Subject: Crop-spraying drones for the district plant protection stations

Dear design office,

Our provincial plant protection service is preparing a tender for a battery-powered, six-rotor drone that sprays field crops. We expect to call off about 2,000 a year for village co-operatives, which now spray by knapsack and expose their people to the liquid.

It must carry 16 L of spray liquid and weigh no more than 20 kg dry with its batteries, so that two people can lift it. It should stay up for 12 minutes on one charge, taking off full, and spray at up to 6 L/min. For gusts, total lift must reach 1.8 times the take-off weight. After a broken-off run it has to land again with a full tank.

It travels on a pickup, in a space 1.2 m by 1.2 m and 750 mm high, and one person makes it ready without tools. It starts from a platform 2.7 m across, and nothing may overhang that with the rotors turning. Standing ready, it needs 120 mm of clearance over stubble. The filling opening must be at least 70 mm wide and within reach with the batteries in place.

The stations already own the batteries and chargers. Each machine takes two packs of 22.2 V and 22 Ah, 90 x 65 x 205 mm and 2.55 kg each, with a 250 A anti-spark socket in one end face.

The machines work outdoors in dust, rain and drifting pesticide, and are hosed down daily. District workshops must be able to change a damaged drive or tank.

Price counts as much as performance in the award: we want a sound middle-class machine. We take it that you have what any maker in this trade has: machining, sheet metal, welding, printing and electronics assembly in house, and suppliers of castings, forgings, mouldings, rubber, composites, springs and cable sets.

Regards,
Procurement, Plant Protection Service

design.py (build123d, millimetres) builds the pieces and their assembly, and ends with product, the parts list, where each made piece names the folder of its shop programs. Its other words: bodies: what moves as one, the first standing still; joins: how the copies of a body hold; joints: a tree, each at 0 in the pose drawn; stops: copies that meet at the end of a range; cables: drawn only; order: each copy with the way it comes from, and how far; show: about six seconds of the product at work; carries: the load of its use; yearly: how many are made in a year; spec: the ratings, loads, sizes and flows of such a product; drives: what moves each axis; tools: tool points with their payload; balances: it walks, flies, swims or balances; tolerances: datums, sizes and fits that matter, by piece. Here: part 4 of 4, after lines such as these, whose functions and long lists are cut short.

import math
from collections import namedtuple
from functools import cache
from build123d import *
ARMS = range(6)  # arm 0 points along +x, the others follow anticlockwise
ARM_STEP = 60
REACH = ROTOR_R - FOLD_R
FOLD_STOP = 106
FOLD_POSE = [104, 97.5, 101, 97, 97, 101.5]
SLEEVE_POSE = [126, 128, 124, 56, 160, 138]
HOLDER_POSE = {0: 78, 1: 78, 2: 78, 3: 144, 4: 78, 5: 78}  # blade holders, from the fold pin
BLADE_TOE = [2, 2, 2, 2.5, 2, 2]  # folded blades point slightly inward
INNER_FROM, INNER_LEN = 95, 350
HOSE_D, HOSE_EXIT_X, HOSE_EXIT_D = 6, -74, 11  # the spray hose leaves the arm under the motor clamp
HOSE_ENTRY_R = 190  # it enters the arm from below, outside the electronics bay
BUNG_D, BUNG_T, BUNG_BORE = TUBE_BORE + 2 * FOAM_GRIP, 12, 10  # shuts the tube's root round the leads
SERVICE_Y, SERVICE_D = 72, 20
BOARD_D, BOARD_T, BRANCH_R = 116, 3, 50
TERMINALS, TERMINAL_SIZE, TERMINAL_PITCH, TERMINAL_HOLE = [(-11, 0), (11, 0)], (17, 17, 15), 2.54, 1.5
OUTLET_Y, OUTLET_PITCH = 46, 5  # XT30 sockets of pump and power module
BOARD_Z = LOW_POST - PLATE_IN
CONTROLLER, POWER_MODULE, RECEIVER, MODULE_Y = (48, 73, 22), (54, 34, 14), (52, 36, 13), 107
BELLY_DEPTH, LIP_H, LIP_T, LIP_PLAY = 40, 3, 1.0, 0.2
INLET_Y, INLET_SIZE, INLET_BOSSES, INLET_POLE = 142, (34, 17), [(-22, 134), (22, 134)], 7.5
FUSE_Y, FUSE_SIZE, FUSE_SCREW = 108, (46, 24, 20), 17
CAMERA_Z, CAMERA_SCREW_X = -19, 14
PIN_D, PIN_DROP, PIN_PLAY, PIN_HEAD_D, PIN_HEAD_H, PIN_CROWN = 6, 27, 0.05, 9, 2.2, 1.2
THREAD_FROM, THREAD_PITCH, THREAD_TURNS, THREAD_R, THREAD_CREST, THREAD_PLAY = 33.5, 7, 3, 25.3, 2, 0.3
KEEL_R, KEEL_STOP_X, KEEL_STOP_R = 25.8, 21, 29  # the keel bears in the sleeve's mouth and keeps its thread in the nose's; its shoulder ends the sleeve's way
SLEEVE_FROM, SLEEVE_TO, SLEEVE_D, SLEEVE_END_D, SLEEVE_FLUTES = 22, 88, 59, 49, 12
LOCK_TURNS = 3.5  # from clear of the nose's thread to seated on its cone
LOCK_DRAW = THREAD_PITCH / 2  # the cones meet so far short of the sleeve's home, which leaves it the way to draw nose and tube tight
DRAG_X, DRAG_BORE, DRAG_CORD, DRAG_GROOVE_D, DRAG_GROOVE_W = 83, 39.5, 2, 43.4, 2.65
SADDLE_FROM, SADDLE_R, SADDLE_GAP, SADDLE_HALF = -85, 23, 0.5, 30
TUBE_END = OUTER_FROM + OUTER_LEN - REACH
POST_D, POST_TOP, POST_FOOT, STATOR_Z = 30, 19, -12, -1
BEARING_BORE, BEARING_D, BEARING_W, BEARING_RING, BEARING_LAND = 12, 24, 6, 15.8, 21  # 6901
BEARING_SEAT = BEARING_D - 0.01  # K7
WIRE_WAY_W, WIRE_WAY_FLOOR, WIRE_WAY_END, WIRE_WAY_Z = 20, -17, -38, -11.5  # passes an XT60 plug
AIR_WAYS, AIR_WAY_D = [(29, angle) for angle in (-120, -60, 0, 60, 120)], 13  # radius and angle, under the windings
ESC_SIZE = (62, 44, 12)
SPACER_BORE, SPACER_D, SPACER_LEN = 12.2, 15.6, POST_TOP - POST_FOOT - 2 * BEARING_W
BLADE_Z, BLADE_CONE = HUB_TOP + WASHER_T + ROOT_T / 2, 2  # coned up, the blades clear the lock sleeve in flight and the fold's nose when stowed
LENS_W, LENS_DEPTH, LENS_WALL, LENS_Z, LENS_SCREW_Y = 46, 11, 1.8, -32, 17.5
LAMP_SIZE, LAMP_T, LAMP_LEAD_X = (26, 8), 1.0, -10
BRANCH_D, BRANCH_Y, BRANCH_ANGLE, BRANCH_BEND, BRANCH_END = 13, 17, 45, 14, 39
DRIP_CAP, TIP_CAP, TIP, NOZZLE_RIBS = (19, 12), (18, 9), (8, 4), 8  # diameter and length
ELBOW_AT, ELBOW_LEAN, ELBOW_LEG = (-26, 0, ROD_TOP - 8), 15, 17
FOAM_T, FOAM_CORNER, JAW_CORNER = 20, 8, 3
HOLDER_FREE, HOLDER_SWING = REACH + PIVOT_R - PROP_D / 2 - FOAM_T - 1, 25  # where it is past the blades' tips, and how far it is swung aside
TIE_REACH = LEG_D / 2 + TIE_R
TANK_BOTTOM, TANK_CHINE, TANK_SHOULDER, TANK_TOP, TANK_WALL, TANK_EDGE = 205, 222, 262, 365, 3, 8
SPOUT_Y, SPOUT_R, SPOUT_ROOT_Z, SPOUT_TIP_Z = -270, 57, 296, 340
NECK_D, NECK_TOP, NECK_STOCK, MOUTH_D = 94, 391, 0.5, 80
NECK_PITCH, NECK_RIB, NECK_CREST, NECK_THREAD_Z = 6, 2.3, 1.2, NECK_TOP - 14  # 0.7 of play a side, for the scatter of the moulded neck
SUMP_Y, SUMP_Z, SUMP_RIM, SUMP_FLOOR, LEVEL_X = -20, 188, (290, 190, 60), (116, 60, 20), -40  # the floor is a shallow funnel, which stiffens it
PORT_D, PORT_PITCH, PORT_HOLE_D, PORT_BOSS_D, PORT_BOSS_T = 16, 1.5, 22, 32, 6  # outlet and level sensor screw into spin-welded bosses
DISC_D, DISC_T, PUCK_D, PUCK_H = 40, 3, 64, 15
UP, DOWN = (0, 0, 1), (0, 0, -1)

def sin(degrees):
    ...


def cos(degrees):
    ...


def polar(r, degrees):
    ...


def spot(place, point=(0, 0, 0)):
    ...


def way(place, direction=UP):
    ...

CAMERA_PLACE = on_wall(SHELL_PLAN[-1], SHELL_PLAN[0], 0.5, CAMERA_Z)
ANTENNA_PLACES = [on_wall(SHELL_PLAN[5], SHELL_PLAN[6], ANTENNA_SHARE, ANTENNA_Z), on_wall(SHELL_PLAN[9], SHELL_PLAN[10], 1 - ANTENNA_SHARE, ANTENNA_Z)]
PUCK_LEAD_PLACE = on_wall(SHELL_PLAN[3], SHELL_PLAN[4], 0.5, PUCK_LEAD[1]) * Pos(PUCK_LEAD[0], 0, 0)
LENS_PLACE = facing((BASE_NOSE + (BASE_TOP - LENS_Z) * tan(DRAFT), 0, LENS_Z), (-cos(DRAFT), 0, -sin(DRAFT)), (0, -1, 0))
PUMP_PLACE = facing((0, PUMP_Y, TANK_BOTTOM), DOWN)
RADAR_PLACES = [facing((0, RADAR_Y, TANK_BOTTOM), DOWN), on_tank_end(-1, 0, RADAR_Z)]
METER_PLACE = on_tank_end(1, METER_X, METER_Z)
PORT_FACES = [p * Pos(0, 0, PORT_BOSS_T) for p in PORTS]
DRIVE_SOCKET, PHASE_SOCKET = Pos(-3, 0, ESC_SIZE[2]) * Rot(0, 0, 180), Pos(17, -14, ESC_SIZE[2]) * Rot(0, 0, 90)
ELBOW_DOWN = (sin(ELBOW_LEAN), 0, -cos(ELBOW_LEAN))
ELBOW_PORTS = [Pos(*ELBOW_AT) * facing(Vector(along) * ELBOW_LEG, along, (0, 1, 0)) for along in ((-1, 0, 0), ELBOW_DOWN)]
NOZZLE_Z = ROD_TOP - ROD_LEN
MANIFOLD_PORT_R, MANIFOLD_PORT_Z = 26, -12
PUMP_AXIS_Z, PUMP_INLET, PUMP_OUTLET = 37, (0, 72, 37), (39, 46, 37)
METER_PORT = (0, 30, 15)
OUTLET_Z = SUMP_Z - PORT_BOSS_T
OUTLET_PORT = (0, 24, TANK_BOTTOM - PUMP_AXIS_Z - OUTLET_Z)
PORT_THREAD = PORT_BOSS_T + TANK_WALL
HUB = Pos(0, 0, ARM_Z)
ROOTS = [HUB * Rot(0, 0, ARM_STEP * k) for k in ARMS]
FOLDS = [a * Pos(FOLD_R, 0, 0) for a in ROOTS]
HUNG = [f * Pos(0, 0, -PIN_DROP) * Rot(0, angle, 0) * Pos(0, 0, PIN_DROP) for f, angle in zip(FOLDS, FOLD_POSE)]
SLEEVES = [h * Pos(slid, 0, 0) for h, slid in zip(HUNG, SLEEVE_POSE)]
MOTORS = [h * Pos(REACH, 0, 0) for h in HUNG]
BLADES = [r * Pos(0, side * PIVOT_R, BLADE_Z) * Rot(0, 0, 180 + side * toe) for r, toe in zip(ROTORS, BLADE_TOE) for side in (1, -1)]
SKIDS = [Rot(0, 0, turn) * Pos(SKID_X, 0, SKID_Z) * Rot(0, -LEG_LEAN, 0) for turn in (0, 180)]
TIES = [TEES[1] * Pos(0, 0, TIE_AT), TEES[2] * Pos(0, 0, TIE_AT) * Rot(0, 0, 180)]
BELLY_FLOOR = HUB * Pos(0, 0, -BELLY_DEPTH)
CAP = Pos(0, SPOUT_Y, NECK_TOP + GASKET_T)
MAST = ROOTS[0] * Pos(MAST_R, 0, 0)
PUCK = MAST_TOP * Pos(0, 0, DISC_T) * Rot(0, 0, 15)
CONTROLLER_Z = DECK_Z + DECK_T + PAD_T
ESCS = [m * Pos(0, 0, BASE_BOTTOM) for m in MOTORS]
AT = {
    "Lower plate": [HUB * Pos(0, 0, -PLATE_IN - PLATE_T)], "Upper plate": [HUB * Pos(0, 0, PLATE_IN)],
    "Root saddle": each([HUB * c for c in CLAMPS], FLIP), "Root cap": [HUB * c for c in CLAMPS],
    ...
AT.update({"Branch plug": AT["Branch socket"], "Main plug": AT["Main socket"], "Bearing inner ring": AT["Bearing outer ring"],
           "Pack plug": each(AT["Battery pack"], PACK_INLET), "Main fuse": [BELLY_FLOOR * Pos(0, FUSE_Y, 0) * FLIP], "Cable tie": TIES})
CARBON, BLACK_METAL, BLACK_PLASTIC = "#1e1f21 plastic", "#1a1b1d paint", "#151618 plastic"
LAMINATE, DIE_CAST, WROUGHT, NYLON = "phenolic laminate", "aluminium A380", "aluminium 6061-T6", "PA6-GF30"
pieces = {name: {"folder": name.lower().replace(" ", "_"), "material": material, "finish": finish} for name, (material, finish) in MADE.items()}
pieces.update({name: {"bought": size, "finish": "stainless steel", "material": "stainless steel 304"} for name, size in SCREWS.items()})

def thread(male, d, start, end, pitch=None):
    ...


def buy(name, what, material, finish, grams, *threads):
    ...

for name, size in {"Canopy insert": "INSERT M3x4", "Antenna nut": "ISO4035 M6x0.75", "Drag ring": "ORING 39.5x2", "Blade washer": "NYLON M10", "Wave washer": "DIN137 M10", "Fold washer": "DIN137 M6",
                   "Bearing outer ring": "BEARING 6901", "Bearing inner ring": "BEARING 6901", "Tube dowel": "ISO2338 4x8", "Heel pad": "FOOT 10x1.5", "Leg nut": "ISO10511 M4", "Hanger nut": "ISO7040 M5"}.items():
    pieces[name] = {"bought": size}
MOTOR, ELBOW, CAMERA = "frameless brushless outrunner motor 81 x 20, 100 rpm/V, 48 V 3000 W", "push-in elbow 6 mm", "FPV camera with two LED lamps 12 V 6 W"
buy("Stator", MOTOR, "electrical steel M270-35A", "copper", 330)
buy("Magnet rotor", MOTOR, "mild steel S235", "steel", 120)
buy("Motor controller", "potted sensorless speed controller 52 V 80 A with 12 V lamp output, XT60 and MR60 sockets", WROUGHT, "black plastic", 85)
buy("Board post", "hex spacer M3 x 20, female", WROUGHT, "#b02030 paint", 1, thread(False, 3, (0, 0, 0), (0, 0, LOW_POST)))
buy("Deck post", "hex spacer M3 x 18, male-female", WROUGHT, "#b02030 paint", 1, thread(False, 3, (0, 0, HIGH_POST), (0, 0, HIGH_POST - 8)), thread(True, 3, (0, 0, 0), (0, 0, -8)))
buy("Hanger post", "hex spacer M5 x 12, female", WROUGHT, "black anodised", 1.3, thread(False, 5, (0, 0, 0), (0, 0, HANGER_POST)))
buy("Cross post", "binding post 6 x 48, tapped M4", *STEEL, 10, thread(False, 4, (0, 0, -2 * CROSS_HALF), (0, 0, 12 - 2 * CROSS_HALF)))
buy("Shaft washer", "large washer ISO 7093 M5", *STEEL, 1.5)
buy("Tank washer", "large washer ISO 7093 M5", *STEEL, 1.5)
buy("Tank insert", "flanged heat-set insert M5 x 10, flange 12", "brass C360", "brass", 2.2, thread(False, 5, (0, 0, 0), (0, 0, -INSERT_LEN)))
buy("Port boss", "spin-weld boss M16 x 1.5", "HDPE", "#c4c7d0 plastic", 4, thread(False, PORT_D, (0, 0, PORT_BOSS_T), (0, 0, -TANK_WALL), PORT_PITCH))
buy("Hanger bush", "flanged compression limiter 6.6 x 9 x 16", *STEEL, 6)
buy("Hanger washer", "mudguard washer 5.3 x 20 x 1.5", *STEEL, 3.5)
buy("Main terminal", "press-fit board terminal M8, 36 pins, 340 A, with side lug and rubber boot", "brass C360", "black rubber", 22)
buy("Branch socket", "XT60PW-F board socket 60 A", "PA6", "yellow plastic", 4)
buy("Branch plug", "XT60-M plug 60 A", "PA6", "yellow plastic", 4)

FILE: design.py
buy("Drive plug", "XT60-M plug 60 A", "PA6", "yellow plastic", 4)
buy("Phase plug", "MR60 three-pole plug 60 A", "PA6", "yellow plastic", 6)
buy("Main socket", "QS12 anti-spark panel socket 250 A, 350 A peak", "PA6", "yellow plastic", 30)
buy("Main plug", "QS12 anti-spark plug 250 A, 350 A peak", "PA6", "yellow plastic", 30)
buy("Pack plug", "QS12 anti-spark plug 250 A, 350 A peak", "PA6", "yellow plastic", 30)
buy("Main fuse", "MIDI fuse 58 V 200 A in a covered holder", "PA6", BLACK_PLASTIC, 35)
buy("Flight controller", "agricultural flight controller 5 V with gyros, accelerometers and barometer", WROUGHT, "#b8bcc0 paint", 87)
buy("Power module", "fused power module 52 V to 5 V 3 A and 12 V 3 A", WROUGHT, "black paint", 41)
buy("Receiver", "radio receiver and video link 2.4 GHz", "ABS", "black plastic", 20)
buy("Antenna", "hinged SMA antenna 2.4 GHz", "ABS", BLACK_PLASTIC, 12, thread(True, 6, (0, 0, 0), (0, 0, -8), 0.75))
buy("Camera", CAMERA, "ABS", BLACK_PLASTIC, 60, *(thread(False, 3, (x, 0, 0), (x, 0, 8)) for x in (-CAMERA_SCREW_X, CAMERA_SCREW_X)))
buy("Camera lamp", CAMERA, "PC", "clear", 1)
buy("Satellite puck", "GPS receiver with compass", "ASA", "#f4f4f6 plastic", 45)
buy("Radar", "sealed 24 GHz radar module", "PC", BLACK_PLASTIC, 70)
buy("Level sensor", "optical level sensor M16 x 1.5", "PC", BLACK_PLASTIC, 10, thread(True, PORT_D, (0, 0, 0), (0, 0, PORT_THREAD), PORT_PITCH))
buy("Flowmeter", "turbine flowmeter 0.5 to 10 L/min", "PA6", BLACK_PLASTIC, 35)
buy("Pump", "brushless diaphragm pump 48 V 60 W, 8 L/min, 0.5 MPa, IP67", "PA6", BLACK_PLASTIC, 690)
buy("Tank outlet", "swivel elbow M16 x 1.5 to 12 mm hose, with strainer", "PP", BLACK_PLASTIC, 12, thread(True, PORT_D, (0, 0, 0), (0, 0, PORT_THREAD), PORT_PITCH))
buy("Port seal", "sealing washer 19 x 30 x 2", "rubber FKM", "black rubber", 1.5)
buy("Vent valve", "duckbill check valve 7 mm", "rubber FKM", "black rubber", 0.5)
buy("Service grommet", "top-hat grommet for a 20 mm hole", "rubber EPDM", "black rubber", 1)
buy("Hose grommet", "top-hat grommet for an 11 mm hole", "rubber EPDM", "black rubber", 0.5)
buy("Entry grommet", "top-hat grommet for an 11 mm hole in a thin wall", "rubber EPDM", "black rubber", 0.4)
buy("Lead grommet", "slit cable grommet for a notch 20 wide", "rubber EPDM", "black rubber", 0.8)
buy("Mouth liner", "open edge grommet for a 37 mm hole", "rubber EPDM", "black rubber", 3)
buy("Knuckle liner", "open edge grommet for a 34 mm hole", "rubber EPDM", "black rubber", 3)
buy("Cable tie", "cable tie 4.8 mm", "PA6", BLACK_PLASTIC, 1)
buy("Manifold", "push-in manifold 8 mm to six 6 mm", "acetal (POM)", BLACK_PLASTIC, 25)
buy("Elbow", ELBOW, "acetal (POM)", BLACK_PLASTIC, 4)
buy("Elbow collet", ELBOW, "acetal (POM)", "#1f4fd0 plastic", 0.3)
buy("Rod hose", "polyurethane hose 6 x 4", "TPU", "clear", 3)
buy("Nozzle", "twin flat-fan nozzle with drip valve and 14 mm rod clamp", "acetal (POM)", BLACK_PLASTIC, 26)  # one on each rod
buy("Battery pack", "lithium polymer battery 22.2 V 22 Ah with protection and thermistor", "PVC", "#30343a plastic", 2550)
buy("Pack strap", "hook-and-loop strap 25 mm", "fabric", "black fabric", 15)
buy("Stop pad", "self-adhesive foam tape 19 x 3", "foam", "#1d1f21 foam", 1.5)


def names(*kinds, arm=None, of=len(ARMS)):
    """The copies of these pieces: all, or the share of one arm (or leg, or skid)."""
    found = []
    for kind in kinds:
        count = len(AT[kind])
        found += [f"{kind}-{i + 1}" for i in range(count) if arm is None or i * of // count == arm]
    return found


def blades_of(k):
    return names("Blade CW" if k % 2 else "Blade CCW", arm=k // 2, of=3)


def inboard(kind, k):
    """Of a piece that each arm has twice, the copy on the frame."""
    return f"{kind}-{k + 1}"


def outboard(kind, k):
    return f"{kind}-{k + 1 + len(ARMS)}"


def holder_of(k):
    return f"Blade holder-{list(HOLDER_POSE).index(k) + 1}"


def holder_off(k):
    return {f"holder {k + 1}.slide": HOLDER_POSE[k] - HOLDER_FREE, f"holder {k + 1}.turn": HOLDER_SWING} if k in HOLDER_POSE else {}


def pairs(first, second, how):
    """Joins each copy of the first piece to the copy of the second that it belongs to."""
    a, b = names(first), names(second)
    return [[copy, b[i * len(b) // len(a)], how] for i, copy in enumerate(a)]


ON_OUTER_ARM = ("Fold knuckle", "Outer tube", "Clocking screw", "Motor base", "Clamp cap", "Clamp screw", "Bearing outer ring", "Stator", "Motor controller", "Controller cover", "Cover screw",
                "Lamp board", "Lamp lens", "Lens screw", "Motor guard", "Rod holder", "Rod screw", "Spray rod", "Rod hose", "Nozzle", "Elbow", "Elbow collet", "Hose grommet", "Lead grommet",
                "Heel pad", "Knuckle liner", "Drive plug", "Phase plug")
ON_ROTOR = ("Motor bell", "Magnet rotor", "Motor shaft", "Bearing inner ring", "Bearing spacer", "Shaft washer", "Shaft screw", "Propeller hub", "Hub screw", "Blade bush", "Blade washer", "Wave washer", "Propeller strap", "Blade bolt")
bodies, joints, stops, drives = {"frame": ["Lower plate-1"], "cap": names("Filler cap", "Cap gasket", "Vent plug", "Vent valve")}, [], [], []
SLEEVE_TRAVEL = REACH + SADDLE_FROM - SLEEVE_TO - 0.2  # from locked down to the motor clamp, less the coat of both
BLADE_SWING = 232, 224  # from parallel until the root meets hub or strap; inward of its stowed place a blade soon meets its mate
for k in ARMS:
    n = k + 1
    blade_joints = {f"blade {n}{letter}": -side for letter, side in (("a", 1), ("b", -1))}
    spread = {name: sense * (90 + BLADE_TOE[k]) for name, sense in blade_joints.items()}
    raised = {f"fold {n}": -FOLD_POSE[k]}
    bodies.update({f"outer arm {n}": [*names(*ON_OUTER_ARM, arm=k), outboard("Tube dowel", k)],
                   f"sleeve {n}": names("Lock sleeve", "Drag ring", arm=k), f"rotor {n}": names(*ON_ROTOR, arm=k)})
    # The washers only steady the hanging arm and don't brake its fall; raised, a hand holds it until the sleeve is screwed on
    joints.append({"name": f"fold {n}", "type": "hinge", "on": "frame", "moves": f"outer arm {n}", "at": spot(FOLDS[k], (0, 0, -PIN_DROP)), "axis": way(FOLDS[k], (0, 1, 0)),
                   "range": [-FOLD_POSE[k], FOLD_STOP - FOLD_POSE[k]], "holds_by": [f"Fold washer-{2 * n}", f"Fold knuckle-{n}"]})
    stops += [{"joint": f"fold {n}", "at": -FOLD_POSE[k], "between": [f"Outer tube-{n}", f"Fold socket-{n}"]},
              {"joint": f"fold {n}", "at": FOLD_STOP - FOLD_POSE[k], "between": [f"Heel pad-{n}", f"Fold socket-{n}"]}]
    # The sleeve slides and turns on the tube; with the arm raised, its last three pitches are screwed onto the socket's nose
    ends = [KEEL_STOP_X - SLEEVE_FROM - SLEEVE_POSE[k], SLEEVE_TRAVEL - SLEEVE_POSE[k]]
    joints.append({"name": f"lock {n}", "type": "turn-slide", "on": f"outer arm {n}", "moves": f"sleeve {n}", "at": spot(SLEEVES[k], (DRAG_X, 0, 0)), "axis": way(HUNG[k], (1, 0, 0)),
                   "range": ends, "holds_by": [f"Drag ring-{n}", f"Outer tube-{n}"]})
    stops += [{"joint": f"lock {n}.slide", "at": at, "between": [f"Lock sleeve-{n}", f"{kind}-{n}"]} for at, kind in zip(ends, ("Fold knuckle", "Motor base"))]
    joints.append({"name": f"rotor {n}", "type": "hinge", "on": f"outer arm {n}", "moves": f"rotor {n}", "at": spot(MOTORS[k]), "axis": way(MOTORS[k]), "after": {**holder_off(k), **spread, **raised}})
    drives.append({"joint": f"rotor {n}", "by": [f"Stator-{n}", f"Magnet rotor-{n}"], "rated": 2.4, "peak": 5, "speed": 26400, "brake": False})  # top speed on charged packs, 50.4 V
    for i, ((name, sense), copy) in enumerate(zip(blade_joints.items(), blades_of(k))):
        bodies[name] = [copy]
        joints.append({"name": name, "type": "hinge", "on": f"rotor {n}", "moves": name, "at": spot(BLADES[2 * k + i]), "axis": way(MOTORS[k]),
                       "range": sorted([0, sense * (BLADE_SWING[(i + k) % 2] + BLADE_TOE[k])]), "after": raised, "holds_by": [f"Wave washer-{2 * k + i + 1}", copy]})
    if k in HOLDER_POSE:
        # The holder slides up the hanging arm until it is past the blades' tips; then it is swung off the tube and put aside
        bodies[f"holder {n}"] = [holder_of(k)]
        joints.append({"name": f"holder {n}", "type": "turn-slide", "on": f"outer arm {n}", "moves": f"holder {n}", "at": spot(MOTORS[k], (0, 0, BLADE_Z)), "axis": way(HUNG[k], (-1, 0, 0)), "about": way(HUNG[k], (0, 1, 0)),
                       "range": {"slide": [0, HOLDER_POSE[k] - HOLDER_FREE], "turn": [0, HOLDER_SWING]}, "after": {f"holder {n}.slide": HOLDER_POSE[k] - HOLDER_FREE}, "loose": True})
joints.append({"name": "cap", "type": "screw", "pitch": NECK_PITCH, "on": "frame", "moves": "cap", "at": spot(CAP), "axis": UP, "range": [0, 1260], "comes_out": True})

# Every screw in a metal thread is set with thread locker, but for those through ASA and PC; only the shaft screw lists it
joins = [
    *pairs("Root cap", "Inner tube", "clamp"), *pairs("Root saddle", "Inner tube", "clamp"), *pairs("Arm grommet", "Inner tube", "press"),
    *pairs("Inner tube", "Fold socket", "glue"), *pairs("Drag ring", "Lock sleeve", "press"), *pairs("Outer tube", "Fold knuckle", "glue"), *pairs("Motor base", "Outer tube", "clamp"), *pairs("Clamp cap", "Outer tube", "clamp"),
    *pairs("Bearing outer ring", "Motor base", "press"), *pairs("Stator", "Motor base", "glue"), *pairs("Magnet rotor", "Motor bell", "glue"), *pairs("Motor shaft", "Motor bell", "press"),
    *pairs("Shaft screw", "Motor shaft", "glue"), *pairs("Blade washer", "Propeller hub", "glue"),
    *pairs("Motor controller", "Controller cover", "glue"), *pairs("Lamp board", "Motor base", "glue"), *pairs("Spray rod", "Rod holder", "glue"),
    *pairs("Nozzle", "Spray rod", "clamp"), *pairs("Rod hose", "Nozzle", "press"), *pairs("Elbow", "Rod hose", "press"),
    *pairs("Hose grommet", "Outer tube", "snap"), *pairs("Service grommet", "Belly shell", "press"), *pairs("Lead grommet", "Motor base", "glue"),
    *pairs("Entry grommet", "Inner tube", "snap"), *pairs("Tube bung", "Inner tube", "press"), *pairs("Leg seal", "Belly shell", "glue"), *pairs("Heel pad", "Fold knuckle", "glue"), ["Stop pad-1", "Pack stop-1", "glue"],
    *([side("Tube dowel", k), f"{host}-{k + 1}", "press"] for k in ARMS for side, host in ((inboard, "Root saddle"), (outboard, "Motor base"))),
    *pairs("Mouth liner", "Fold socket", "press"), *pairs("Knuckle liner", "Fold knuckle", "press"),
    *pairs("Drive plug", "Motor controller", "press"), *pairs("Phase plug", "Motor controller", "press"),
    *pairs("Leg", "Skid tee", "glue"), *pairs("Tank bracket", "Leg", "clamp"), *pairs("Skid cushion", "Skid", "press"),
    *pairs("Tank insert", "Tank", "press"), *pairs("Hanger bush", "Tank", "press"), *pairs("Port boss", "Tank", "weld"), ["Vent valve-1", "Vent plug-1", "press"],
    ["Vent plug-1", "Filler cap-1", "press"], ["Cap gasket-1", "Filler cap-1", "press"], *pairs("Pack strap", "Battery tray", "tie"),
    *([strap, pack, "tie"] for strap in names("Pack strap") for pack in names("Battery pack")),
    *pairs("Canopy insert", "Canopy", "press"), *pairs("Branch socket", "Power board", "solder"), *pairs("Main terminal", "Power board", "press"),
    *pairs("Branch plug", "Branch socket", "press"), ["Main plug-1", "Main socket-1", "press"], *pairs("Pack plug", "Battery pack", "press"),
    ["Cable tie-1", "Leg-2", "tie"], ["Cable tie-2", "Leg-3", "tie"],
    *([f"Damping pad-{i}", other, "glue"] for i, others in enumerate([("Controller deck-1", "Flight controller-1")] * 2 + [("Upper plate-1", "Power module-1"), ("Upper plate-1", "Receiver-1")], 1) for other in others),
    ["Mast clamp-1", "Inner tube-1", "clamp"], ["Mast strap-1", "Inner tube-1", "clamp"], ["Satellite puck-1", "Mast disc-1", "glue"],
]


def place_of(copy):
    kind, _, number = copy.rpartition("-")
    return AT[kind][int(number) - 1]


def put(copies, along=UP, travel=60):
    """Steps for these copies; along is in each copy's own axes, and those that come the same way share a step."""
    steps = {}
    for copy in copies:
        steps.setdefault(tuple(round(v, 4) + 0 for v in way(place_of(copy), along)), []).append(copy)
    return [{"put": group, "from": list(direction), "travel": travel} for direction, group in steps.items()]


def group(name, steps, direction, travel):
    return [{"group": name, "steps": steps}, {"put": ["@" + name], "from": list(direction), "travel": travel}]


def arm_steps(k):
    n, m = k + 1, MOTORS[k]
    own = lambda *kinds: names(*kinds, arm=k)
    rotor = [{"put": own("Motor bell")}, *put(own("Magnet rotor")), *put(own("Motor shaft"))]
    cover = [{"put": own("Controller cover")}, *put(own("Motor controller")), *put(own("Drive plug", "Phase plug"), (1, 0, 0), 10)]
    lower, upper = zip(own("Bearing outer ring"), own("Bearing inner ring"))
    drive = [{"put": own("Motor base")}, *put([outboard("Tube dowel", k)], DOWN, 20), *put(own("Lead grommet")), *put(lower), *put(own("Bearing spacer")), *put(upper), *put(own("Stator")), *group(f"rotor {n}", rotor, way(m), 60),
             *put(own("Shaft washer")), *put(own("Shaft screw")), *group(f"cover {n}", cover, way(m, DOWN), 50), *put(own("Cover screw")),
             *put(own("Lamp board")), *put(own("Lamp lens"), (0, -sin(45), cos(45)), 40), *put(own("Lens screw"))]
    sleeve = [{"put": own("Lock sleeve")}, {"put": own("Drag ring"), "from": way(m, (1, 0, 0)), "travel": 15}]
    from_fold = way(m, (-1, 0, 0))
    slipped_on = {SLEEVE_FROM + SLEEVE_POSE[k]: group(f"sleeve {n}", sleeve, from_fold, SLEEVE_TO + SLEEVE_POSE[k])}
    if k in HOLDER_POSE:
        slipped_on[HOLDER_POSE[k]] = [{"put": [holder_of(k)], "from": from_fold, "travel": HOLDER_POSE[k] + FOAM_T + 5}]
    outer = [{"put": own("Outer tube")}, *group(f"drive {n}", drive, way(m, DOWN), 30), *put(own("Clamp cap")), *put(own("Clamp screw")), *put(own("Hose grommet"), DOWN, 10),
             *put(own("Propeller hub")), *put(own("Hub screw")),
             *put(own("Blade bush")), *put(own("Blade washer")), *put(blades_of(k)), *put(own("Wave washer")), *put(own("Propeller strap")), *put(own("Blade bolt")),
             *(step for x in sorted(slipped_on, reverse=True) for step in slipped_on[x]), *put(own("Fold knuckle"), (-1, 0, 0), 90), *put(own("Clocking screw")),
             *put(own("Knuckle liner"), DOWN, 20), *put(own("Heel pad"), DOWN, 10), *put(own("Fold washer"))]
    return [*put(own("Fold socket"), (1, 0, 0), 70), *put(own("Mouth liner"), DOWN, 95), *put(own("Cross post")), *put(own("Cross screw")),
            *group(f"outer arm {n}", outer, DOWN, 25), *put(own("Fold pin"), UP, 65), *put(own("Pin screw"))]


def rod_steps(k):
    """The rods of the hanging arms reach under the tank, so they follow it."""
    own = lambda *kinds: names(*kinds, arm=k)
    rod = [{"put": own("Rod holder")}, *put(own("Spray rod"), DOWN), {"put": own("Rod hose"), "in_place": "threaded"}, *put(own("Nozzle"), DOWN),
           {"put": own("Elbow", "Elbow collet"), "from": [-v for v in way(MOTORS[k], ELBOW_DOWN)], "travel": 18}]
    from_below = [way(MOTORS[k], (0, 0, -3)), way(MOTORS[k], (65, 0, 0))]
    return [{"put": own("Motor guard"), "path": from_below}, {"group": f"rod {k + 1}", "steps": rod}, {"put": [f"@rod {k + 1}"], "path": [*from_below, way(ROOTS[k], (-140, 0, 0))]},
            *put(own("Rod screw"), UP, 50)]


def gear_steps(side):
    """A skid with its legs, each glued to its tee, goes into two sockets as one."""
    own = lambda *kinds: names(*kinds, arm=side, of=2)
    middle, *ends = own("Skid cushion")
    tees = own("Skid tee")
    steps = [{"put": own("Skid")}, *put([middle], (0, 1, 0), 330), *put(tees[:1], (0, -1, 0), 240), *put(tees[1:], (0, 1, 0), 240), *put(own("Tee screw")),
             *put(ends[:1], (0, -1, 0), 120), *put(ends[1:], (0, 1, 0), 120), *put(own("Leg"))]
    for bracket, stud, post in zip(own("Tank bracket"), own("Hanger screw"), own("Hanger post")):
        steps += group(bracket.lower(), [{"put": [bracket]}, *put([stud], UP, 70), *put([post])], way(SKIDS[side]), 300)
    return group(f"gear {side + 1}", steps, way(SKIDS[side], DOWN), 50)


board = [{"put": names("Power board")}, *put(names("Branch socket", "Main terminal"))]
belly = [{"put": names("Belly shell")}, {"put": names("Camera", "Camera lamp"), "from": way(CAMERA_PLACE), "travel": 30}, *put(names("Camera screw"), UP, 20),
         *put(names("Main socket", "Manifold", "Service grommet"), DOWN), *put(names("Main fuse")), *put(names("Floor screw"))]
tank = [{"put": names("Tank")}, *put(names("Tank insert", "Port boss", "Hanger bush"), UP, 20), *put(names("Port seal")), *put(names("Tank outlet", "Level sensor"), DOWN),
        *put(names("Pump", "Radar", "Flowmeter")), *put(names("Battery tray")), *put(names("Pack stop")), *put(names("Stop pad")), *put(names("Tank washer"), UP, 20),
        *put(names("Unit screw"), UP, 20), *put(names("Tray screw"))]
canopy = [{"put": names("Canopy")}, *put(names("Canopy insert"))]
cap = [{"put": names("Filler cap")}, *put(names("Cap gasket"), DOWN), *put(names("Vent plug")), *put(names("Vent valve"), DOWN)]
order = [
    {"put": names("Lower plate")}, *put(names("Root saddle"), DOWN), *put([inboard("Tube dowel", k) for k in ARMS]), *put(names("Saddle screw")), *put(names("Leg socket"), DOWN), *put(names("Socket screw")),
    *put(names("Board post")), *put(names("Post screw")),
    *group("belly", belly, DOWN, 70), *put(names("Belly screw")), *(step for side in (0, 1) for step in [{"put": names("Leg seal", arm=side, of=2), "from": way(SKIDS[side], DOWN), "travel": 40}]),
    *put(names("Antenna")), *put(names("Antenna nut"), UP, 12), *group("board", board, UP, 50), *put(names("Deck post")),
    *(step for k in ARMS for step in group(f"inner tube {k + 1}", [{"put": names("Inner tube", arm=k)}, *put(names("Tube bung", arm=k), DOWN, 20)], UP, 60)),
    *put(names("Root cap")), *put(names("Root screw")), *put(names("Upper plate")), *put(names("Plate screw")), *put(names("Arm grommet"), UP, 300), *put(names("Entry grommet"), DOWN, 10),
    *put(names("Mast clamp"), (0, 1, 0)), *put(names("Mast strap"), (0, 1, 0)), *put(names("Mast screw")), *put(names("Mast stud")), *put(names("Mast")), *put(names("Mast disc")), *put(names("Disc screw")), *put(names("Satellite puck")),
    *gear_steps(0), *gear_steps(1), *put(names("Leg screw"), UP, 45), *put(names("Leg nut"), UP, 15),
    *(step for k in ARMS for step in arm_steps(k)),
    # With all leads drawn in, the hub is plugged up and shut
    *put(names("Branch plug"), (1, 0, 0), 12), *put(names("Controller deck")), *put(names("Deck screw")), *put(names("Damping pad")), *put(names("Flight controller", "Power module", "Receiver")),
    *group("canopy", canopy, UP, 80), *put(names("Canopy screw")),
    *group("tank", tank, DOWN, 420), *put(names("Hanger washer"), UP, 30), *put(names("Hanger nut"), UP, 30), *put(names("Pinch screw"), UP, 20),
    *(step for k in ARMS for step in rod_steps(k)),
    {"group": "cap", "steps": cap}, {"put": ["@cap"], "from": UP, "travel": 24, "lead": NECK_PITCH, "at": spot(CAP)},
    *put(names("Battery pack"), (0, 1, 0), 280), {"put": names("Pack strap", "Cable tie"), "in_place": "tied"}, *put(names("Pack plug"), DOWN, 20), *put(names("Main plug"), DOWN, 20),
]

# Supply rails
#   44.4 V, 100 A in hover, 140 A at rated torque, 314 A for 1 s at peak torque: two plugged packs in series through the 200 A fuse,
#     main plug (pulled, it isolates everything), main socket, power board. Plugs (250 A), terminals (340 A), 6 AWG leads and board outlast that fuse.
#     Six XT60 branches, 52 A at peak in 12 AWG, feed the speed controllers; each has a 60 A fuse, so that a short in one arm leaves the others running.
#     An XT30 branch fused at 3 A feeds the pump, one at 2 A the power module.
#   5 V 3 A and 12 V 3 A: power module to flight controller, and from there to puck, radars, flowmeter, level sensor and receiver, which feeds the camera.
#   12 V 60 mA: each speed controller to its lamp board.
# Each stator takes three 12 AWG phases from its speed controller, which takes its command from the flight controller by the arm's signal lead.
# The pump has its own driver and its own signal lead. There are no brakes, encoders or stop button: the radio disarms the drives.
# The arm's leads wear braided sleeves and cross the fold low, near its pin; the 35 mm that folding draws out lie in waves in the tubes.
def run(body, place, *points):
    """Points of a cable on one body: (x, y, z), direction."""
    return [[body, list(spot(place, at)), list(way(place, tuple(Vector(along).normalized())))] for at, along in points]


def cable(d, finish, *runs):
    return {"d": d, "finish": finish, "through": [point for points in runs for point in points]}


X, Y, BACK, FRONT, WORLD = (1, 0, 0), (0, 1, 0), (-1, 0, 0), (0, -1, 0), Location()
ESC_FACE, SIGNAL_Z = -ESC_SIZE[0] / 2, CONTROLLER_Z + 11
cables = []

for k in ARMS:
    arm, side = f"outer arm {k + 1}", math.copysign(1, cos(ARM_STEP * k))
    through_fold = lambda y: (run("frame", FOLDS[k], ((-235, y, 9), X), ((-185, y, -6), X), ((-125, y, 6), X), ((-62, y, -8.5), X), ((-4, y, -8.5), X)) + run(arm, HUNG[k], ((1, y, -8.5), X), ((90, y, 0), X)))
    for pole, fold_y, way_y in ((1, 3.5, 1), (-1, -2, -4.5)):
        cables.append(cable(5, "black fabric", run("frame", ROOTS[k], ((BRANCH_R + 23, 3.6 * pole, BOARD_Z + BOARD_T + 4.1), X), ((INNER_FROM + BUNG_T / 2, 2.5 * pole, 0), X), ((160, fold_y, 6), X)), through_fold(fold_y),
                            run(arm, MOTORS[k], ((-180, 4 * pole, -9), X), ((HOSE_EXIT_X - 4, 6.5 * pole, -10), X), ((TUBE_END + 3, way_y, WIRE_WAY_Z), (1, 0, -0.2))),
                            run(arm, ESCS[k] * DRIVE_SOCKET, ((34.5, -(way_y + 3.6 * pole) / 2, 8.5), (-1, -0.2, -0.9)), ((23, -3.6 * pole, 4.1), BACK))))
    for pole, turn, bend in ((1, 300, ((-2.5, 23, -17.5), (-1, 0, 0.25))), (0, 180, ((-3, 26.5, -21.5), (-1, -0.1, 0.2))), (-1, 60, ((0, 33.5, -18.5), (-1, -0.3, 0)))):
        end = Vector(polar(*AIR_WAYS[-1])) + Vector(polar(2.8, turn))
        cables.append(cable(4.5, "black rubber", run(arm, ESCS[k] * PHASE_SOCKET, ((23, 6 * pole, 4.1), X)), run(arm, MOTORS[k], bend, ((end.X, end.Y, STATOR_Z - 3), UP))))
    cables += [
        cable(2.5, "grey rubber", run("frame", HUB, ((side * CONTROLLER[0] / 2, 28 * sin(ARM_STEP * k), SIGNAL_Z), (side, 0, 0))),
              run("frame", ROOTS[k], ((70, 0, 22), (1, 0, -1)), ((INNER_FROM + BUNG_T / 2, 0, 3.5), X), ((135, 3, 10), X)), through_fold(8),
              run(arm, MOTORS[k], ((-180, 9, -6), X), ((HOSE_EXIT_X - 4, 11, -8), X), ((TUBE_END + 3, 5.5, WIRE_WAY_Z), X)), run(arm, ESCS[k], ((-26, 14, ESC_SIZE[2]), DOWN))),
        cable(HOSE_D, "clear", run("frame", ROOTS[k], ((MANIFOLD_PORT_R, 0, MANIFOLD_PORT_Z - BELLY_DEPTH), X), ((60, 0, -4 - BELLY_DEPTH), X), ((HOSE_ENTRY_R - 24, 0, -4 - BELLY_DEPTH), X), ((HOSE_ENTRY_R, 0, -19), UP)),
              through_fold(-8), run(arm, MOTORS[k], ((-180, -4, 7), X), ((HOSE_EXIT_X - 22, 0, 3), X), ((HOSE_EXIT_X, 0, -19), DOWN), ((HOSE_EXIT_X, 0, -37), DOWN), ((HOSE_EXIT_X + 22, 0, ELBOW_AT[2]), X),
                                    ((ELBOW_AT[0] - ELBOW_LEG - 3, 0, ELBOW_AT[2]), X))),
        cable(2, "red rubber", run(arm, MOTORS[k], ((ESC_FACE, 10, LENS_Z + 0.3), BACK)), run(arm, MOTORS[k] * LENS_PLACE, ((LAMP_LEAD_X, 0, 0), UP))),
    ]
PACK_X, PLUG_END, PACK_Z = spot(AT["Pack plug"][1], (0, 0, -26))
for side, finish in ((1, "red rubber"), (-1, "black rubber")):
    cables += [
        cable(8.5, finish, run("frame", WORLD, ((side * (PACK_X + INLET_POLE), PLUG_END, PACK_Z), Y), ((side * 45, PLUG_END + 21, PACK_Z - 1), (-side, 1, 0)),
                               ((side * 10, PLUG_END + 23, PACK_Z + 24), (-side * 0.2, -0.5, 0.6))), run("frame", BELLY_FLOOR, ((side * INLET_POLE, INLET_Y, -26), UP))),
        cable(8.5, "black rubber", run("frame", WORLD, ((side * (PACK_X - INLET_POLE), PLUG_END, PACK_Z), Y), ((side * 44, PLUG_END + 28, PACK_Z + 22), (side * 0.4, 0.3, 1.2))),
              run("frame", BELLY_FLOOR, ((side * 52, FUSE_Y + 29, -17), (0, -0.8, 0.3)), ((side * FUSE_SIZE[0] / 2, FUSE_Y, -12), (-side, 0, 0)))),
        cable(8.5, finish, run("frame", HUB, ((side * INLET_POLE, INLET_Y, 16 - BELLY_DEPTH), UP), ((side * 10, INLET_Y - 29, 6), FRONT), ((side * 13, SERVICE_Y, 6), FRONT), ((side * 9.5, OUTLET_Y - 4, 12), FRONT),
                               ((side * TERMINALS[1][0], TERMINAL_SIZE[1] / 2, 11), FRONT))),
        cable(2, "black rubber", run("frame", HUB * ANTENNA_PLACES[side < 0], ((0, 0, -8), DOWN)), run("frame", HUB, ((side * 80, 48, 0), (-side, 0, 0.3)), ((side * 40, 54, 26), (-side, 1, 0.5)), ((side * 20, MODULE_Y - RECEIVER[1] / 2, 35), Y))),
    ]


def up_the_corner(dx, dy):
    """From under the tank up its rear corner at -x, outside the way of the packs."""
    return run("frame", WORLD, ((dx - 106, 202 + dy, 235), UP), ((dx - 108, 190 + dy, 347), (0, -0.14, 1)), ((dx - 120, 152, 380 + dy), (-0.35, -1, 0)))


def to_the_hub(side, dx, dy):
    """Through the tie on a rear leg, under the belly and up the service hole."""
    return run("frame", TIES[side < 0], ((dx, TIE_REACH + dy, 0), UP)) + run(
        "frame", BELLY_FLOOR, ((side * 95, 86 + dy, side * dx / 2 - 15), (-side, -0.1, 0)), ((dx + side * 18, SERVICE_Y + dy, -side * dx / 2 - 18), (-side, 0, 0)), ((dx, SERVICE_Y + dy, -1), UP), ((dx, SERVICE_Y + dy, 20), UP))


def to_controller(x):
    return run("frame", HUB, ((x, SERVICE_Y + 2, 20), UP), ((x, CONTROLLER[1] / 2, SIGNAL_Z + 2), FRONT))


cables += [
    cable(3.5, "red rubber", run("frame", HUB, ((0, -OUTLET_Y, BOARD_Z + BOARD_T), UP), ((0, -58, 22), (0, -0.6, 1)), ((0, POWER_MODULE[1] / 2 - MODULE_Y, 36), FRONT))),
    cable(3, "grey rubber", run("frame", HUB, ((-16, POWER_MODULE[1] / 2 - MODULE_Y, 36), Y), ((-16, -CONTROLLER[1] / 2, SIGNAL_Z), Y))),
    *(cable(3, "grey rubber", run("frame", HUB, ((x, MODULE_Y - RECEIVER[1] / 2, 36), FRONT), ((x, CONTROLLER[1] / 2, SIGNAL_Z), FRONT))) for x in (-14, 14)),  # commands with supply, and telemetry
    cable(3, "black rubber", run("frame", HUB * CAMERA_PLACE, ((0, 6, 0), DOWN), ((0, 6, -10), DOWN)),
          run("frame", HUB, ((10, -100, 0), (0, 1, 0.2)), ((20, -60, 30), (0.5, 1, 0.7)), ((38, 0, 42), Y), ((24, 66, 39), (-0.3, 1, 0)), ((17, MODULE_Y - RECEIVER[1] / 2, 39), Y))),
    cable(3, "black rubber", run("frame", PUCK, ((0, -4 - PUCK_D / 2, 6), FRONT)), run("frame", MAST, ((16, -44, 105), DOWN), ((22, -23.5, 14), (0, 0.05, -1)), ((0, -21, -13), BACK), ((-40, -19, -11), BACK)),
          run("frame", HUB * PUCK_LEAD_PLACE, ((0, 0, 6), DOWN), ((0, 0, -5), DOWN)), run("frame", HUB, ((135, -35, -8), BACK), ((75, -36, 8), (-1, 0, 0.4)), ((CONTROLLER[0] / 2, -14, SIGNAL_Z + 5), BACK))),
    cable(12, "clear", run("frame", Pos(0, SUMP_Y, OUTLET_Z), (OUTLET_PORT, Y)), run("frame", PUMP_PLACE, (PUMP_INLET, FRONT))),
    cable(8, "clear", run("frame", PUMP_PLACE, (PUMP_OUTLET, FRONT), ((38, -55, PUMP_AXIS_Z), FRONT)), run("frame", WORLD, ((32, 219, 215), UP)), run("frame", METER_PLACE, ((0, -METER_PORT[1], METER_PORT[2]), Y))),
    cable(8, "clear", run("frame", METER_PLACE, (METER_PORT, Y)), run("frame", WORLD, ((58, 201, 351), X), ((106, 192, 358), (1, -0.7, 0.3)), ((130, 140, 377), (0.3, -1, 0.2))), run("frame", TIES[0], ((-2.5, TIE_REACH, 0), UP)),
          run("frame", BELLY_FLOOR, ((92, 78, MANIFOLD_PORT_Z), (-1, -0.3, 0)), ((30, 62, MANIFOLD_PORT_Z), (-1, -0.2, 0)), ((0, MANIFOLD_PORT_R + 8, MANIFOLD_PORT_Z), FRONT))),
    cable(5, "black rubber", run("frame", PUMP_PLACE, ((-14, -68, PUMP_AXIS_Z), FRONT)), run("frame", WORLD, ((-50, 216, 176), BACK)), up_the_corner(0, -5), to_the_hub(-1, 0, -5),
          run("frame", HUB, ((-5, 67.5, 6.5), (-0.8, 0.4, 1)), ((-10, 73, 37.5), (0, -0.5, 1)), ((-10, 42.5, 34.5), (0.15, -0.3, -1)), ((0, OUTLET_Y, BOARD_Z + BOARD_T), DOWN))),
    cable(2.5, "grey rubber", run("frame", PUMP_PLACE, ((-7, -68, PUMP_AXIS_Z), FRONT)), run("frame", WORLD, ((-48, 222, 176), BACK)), up_the_corner(2.8, 4.6), to_the_hub(-1, 2.8, 4.6), to_controller(2.8)),
    cable(3, "black rubber", run("frame", RADAR_PLACES[1], ((0, -16, 9), FRONT)), run("frame", WORLD, ((0, -204, 212), (0, 0.5, -1))), run("frame", RADAR_PLACES[0], ((0, 16, 9), FRONT))),
    cable(3, "black rubber", run("frame", RADAR_PLACES[0], ((-18, -16, 9), FRONT)), run("frame", WORLD, ((-62, -50, 180), Y), ((-80, 60, 196), (-0.3, 1, 0)), ((-111, 172, 197), Y)),
          up_the_corner(-5.5, 1), to_the_hub(-1, -5.5, 1), to_controller(-6)),
    cable(2.5, "black rubber", run("frame", PORT_FACES[1], ((0, -9, 10), FRONT)), run("frame", WORLD, ((-72, 60, 193), (-0.4, 1, 0.1)), ((-106, 174, 195), Y)), up_the_corner(-1, 5.3), to_the_hub(-1, -1, 5.3), to_controller(-1)),
    cable(2.5, "black rubber", run("frame", METER_PLACE, ((-10, 13.7, 22), Y)), run("frame", WORLD, ((62, 210, 343), X), ((110, 195, 352), (1, -0.7, 0.3)), ((137, 141, 376), (0.3, -1, 0.2))), to_the_hub(1, 5.5, 1), to_controller(6)),
]

flows = [
    {"of": "water", "bar": 0.03, "in": [0, SPOUT_Y, NECK_TOP - 10], "out": [0, SUMP_Y + OUTLET_PORT[1] - 3, OUTLET_Z + OUTLET_PORT[2]], "bore": 9},
    {"of": "water", "bar": 5, "in": spot(MOTORS[0] * ELBOW_PORTS[0], (0, 0, -3)), "out": spot(MOTORS[0], (0, BRANCH_Y, NOZZLE_Z - BRANCH_END - TIP_CAP[1])), "bore": 2},
]

every = lambda value: {name: angle for k in ARMS for name, angle in value(k + 1, k).items()}
show = [
    {"move": {f"holder {k + 1}.slide": x - HOLDER_FREE for k, x in HOLDER_POSE.items()}, "seconds": 0.4},
    {"move": {f"holder {k + 1}.turn": HOLDER_SWING for k in HOLDER_POSE}, "seconds": 0.4},
    {"move": every(lambda n, k: {f"fold {n}": -FOLD_POSE[k]}), "seconds": 1.3},
    {"move": every(lambda n, k: {f"lock {n}.slide": LOCK_DRAW + LOCK_TURNS * THREAD_PITCH - SLEEVE_POSE[k]}), "seconds": 0.4},
    {"move": every(lambda n, k: {f"lock {n}.slide": LOCK_DRAW - SLEEVE_POSE[k], f"lock {n}.turn": -360 * LOCK_TURNS}), "seconds": 0.8},
    {"move": every(lambda n, k: {f"blade {n}a": -90 - BLADE_TOE[k], f"blade {n}b": 90 + BLADE_TOE[k]}), "seconds": 0.7},
    {"move": every(lambda n, k: {f"rotor {n}": -1440 if k % 2 else 1440}), "seconds": 2.5, "steady": True},
]

product = {
    "name": "Agricultural spraying hexacopter drone, 16 L",
    "yearly": 2000,
    "pieces": pieces, "bodies": bodies, "joins": joins, "joints": joints, "stops": stops, "drives": drives, "cables": cables, "order": order, "show": show,
    "balances": True,
    "tools": [{"on": "Tank-1", "at": [0, 0, TANK_BOTTOM + TANK_WALL + 60], "payload_kg": 16}],
    "tolerances": {  # the spacer and the two shoulders share the bearings' end play
        "Bearing spacer": {"datums": [[(SPACER_BORE + SPACER_D) / 4, 0, 0]], "features": [{"at": [(SPACER_BORE + SPACER_D) / 4, 0, SPACER_LEN], "place": 0.03}]},
        "Motor base": {"datums": [[BEARING_D / 2 - 0.5, 0, POST_TOP - BEARING_W], [BEARING_SEAT / 2, 0, POST_TOP - BEARING_W / 2]],
                       "features": [{"at": [BEARING_D / 2 - 0.5, 0, POST_FOOT + BEARING_W], "place": 0.04}]},
    },
    "carries": [{"on": ["Tank-1"], "newtons": 240}],  # liquid, packs and pump
    "spec": {"grams": 20000, "volts": 44.4, "watts": 4300, "run_hours": 0.2, "use": "outdoor", "flows": flows},
}
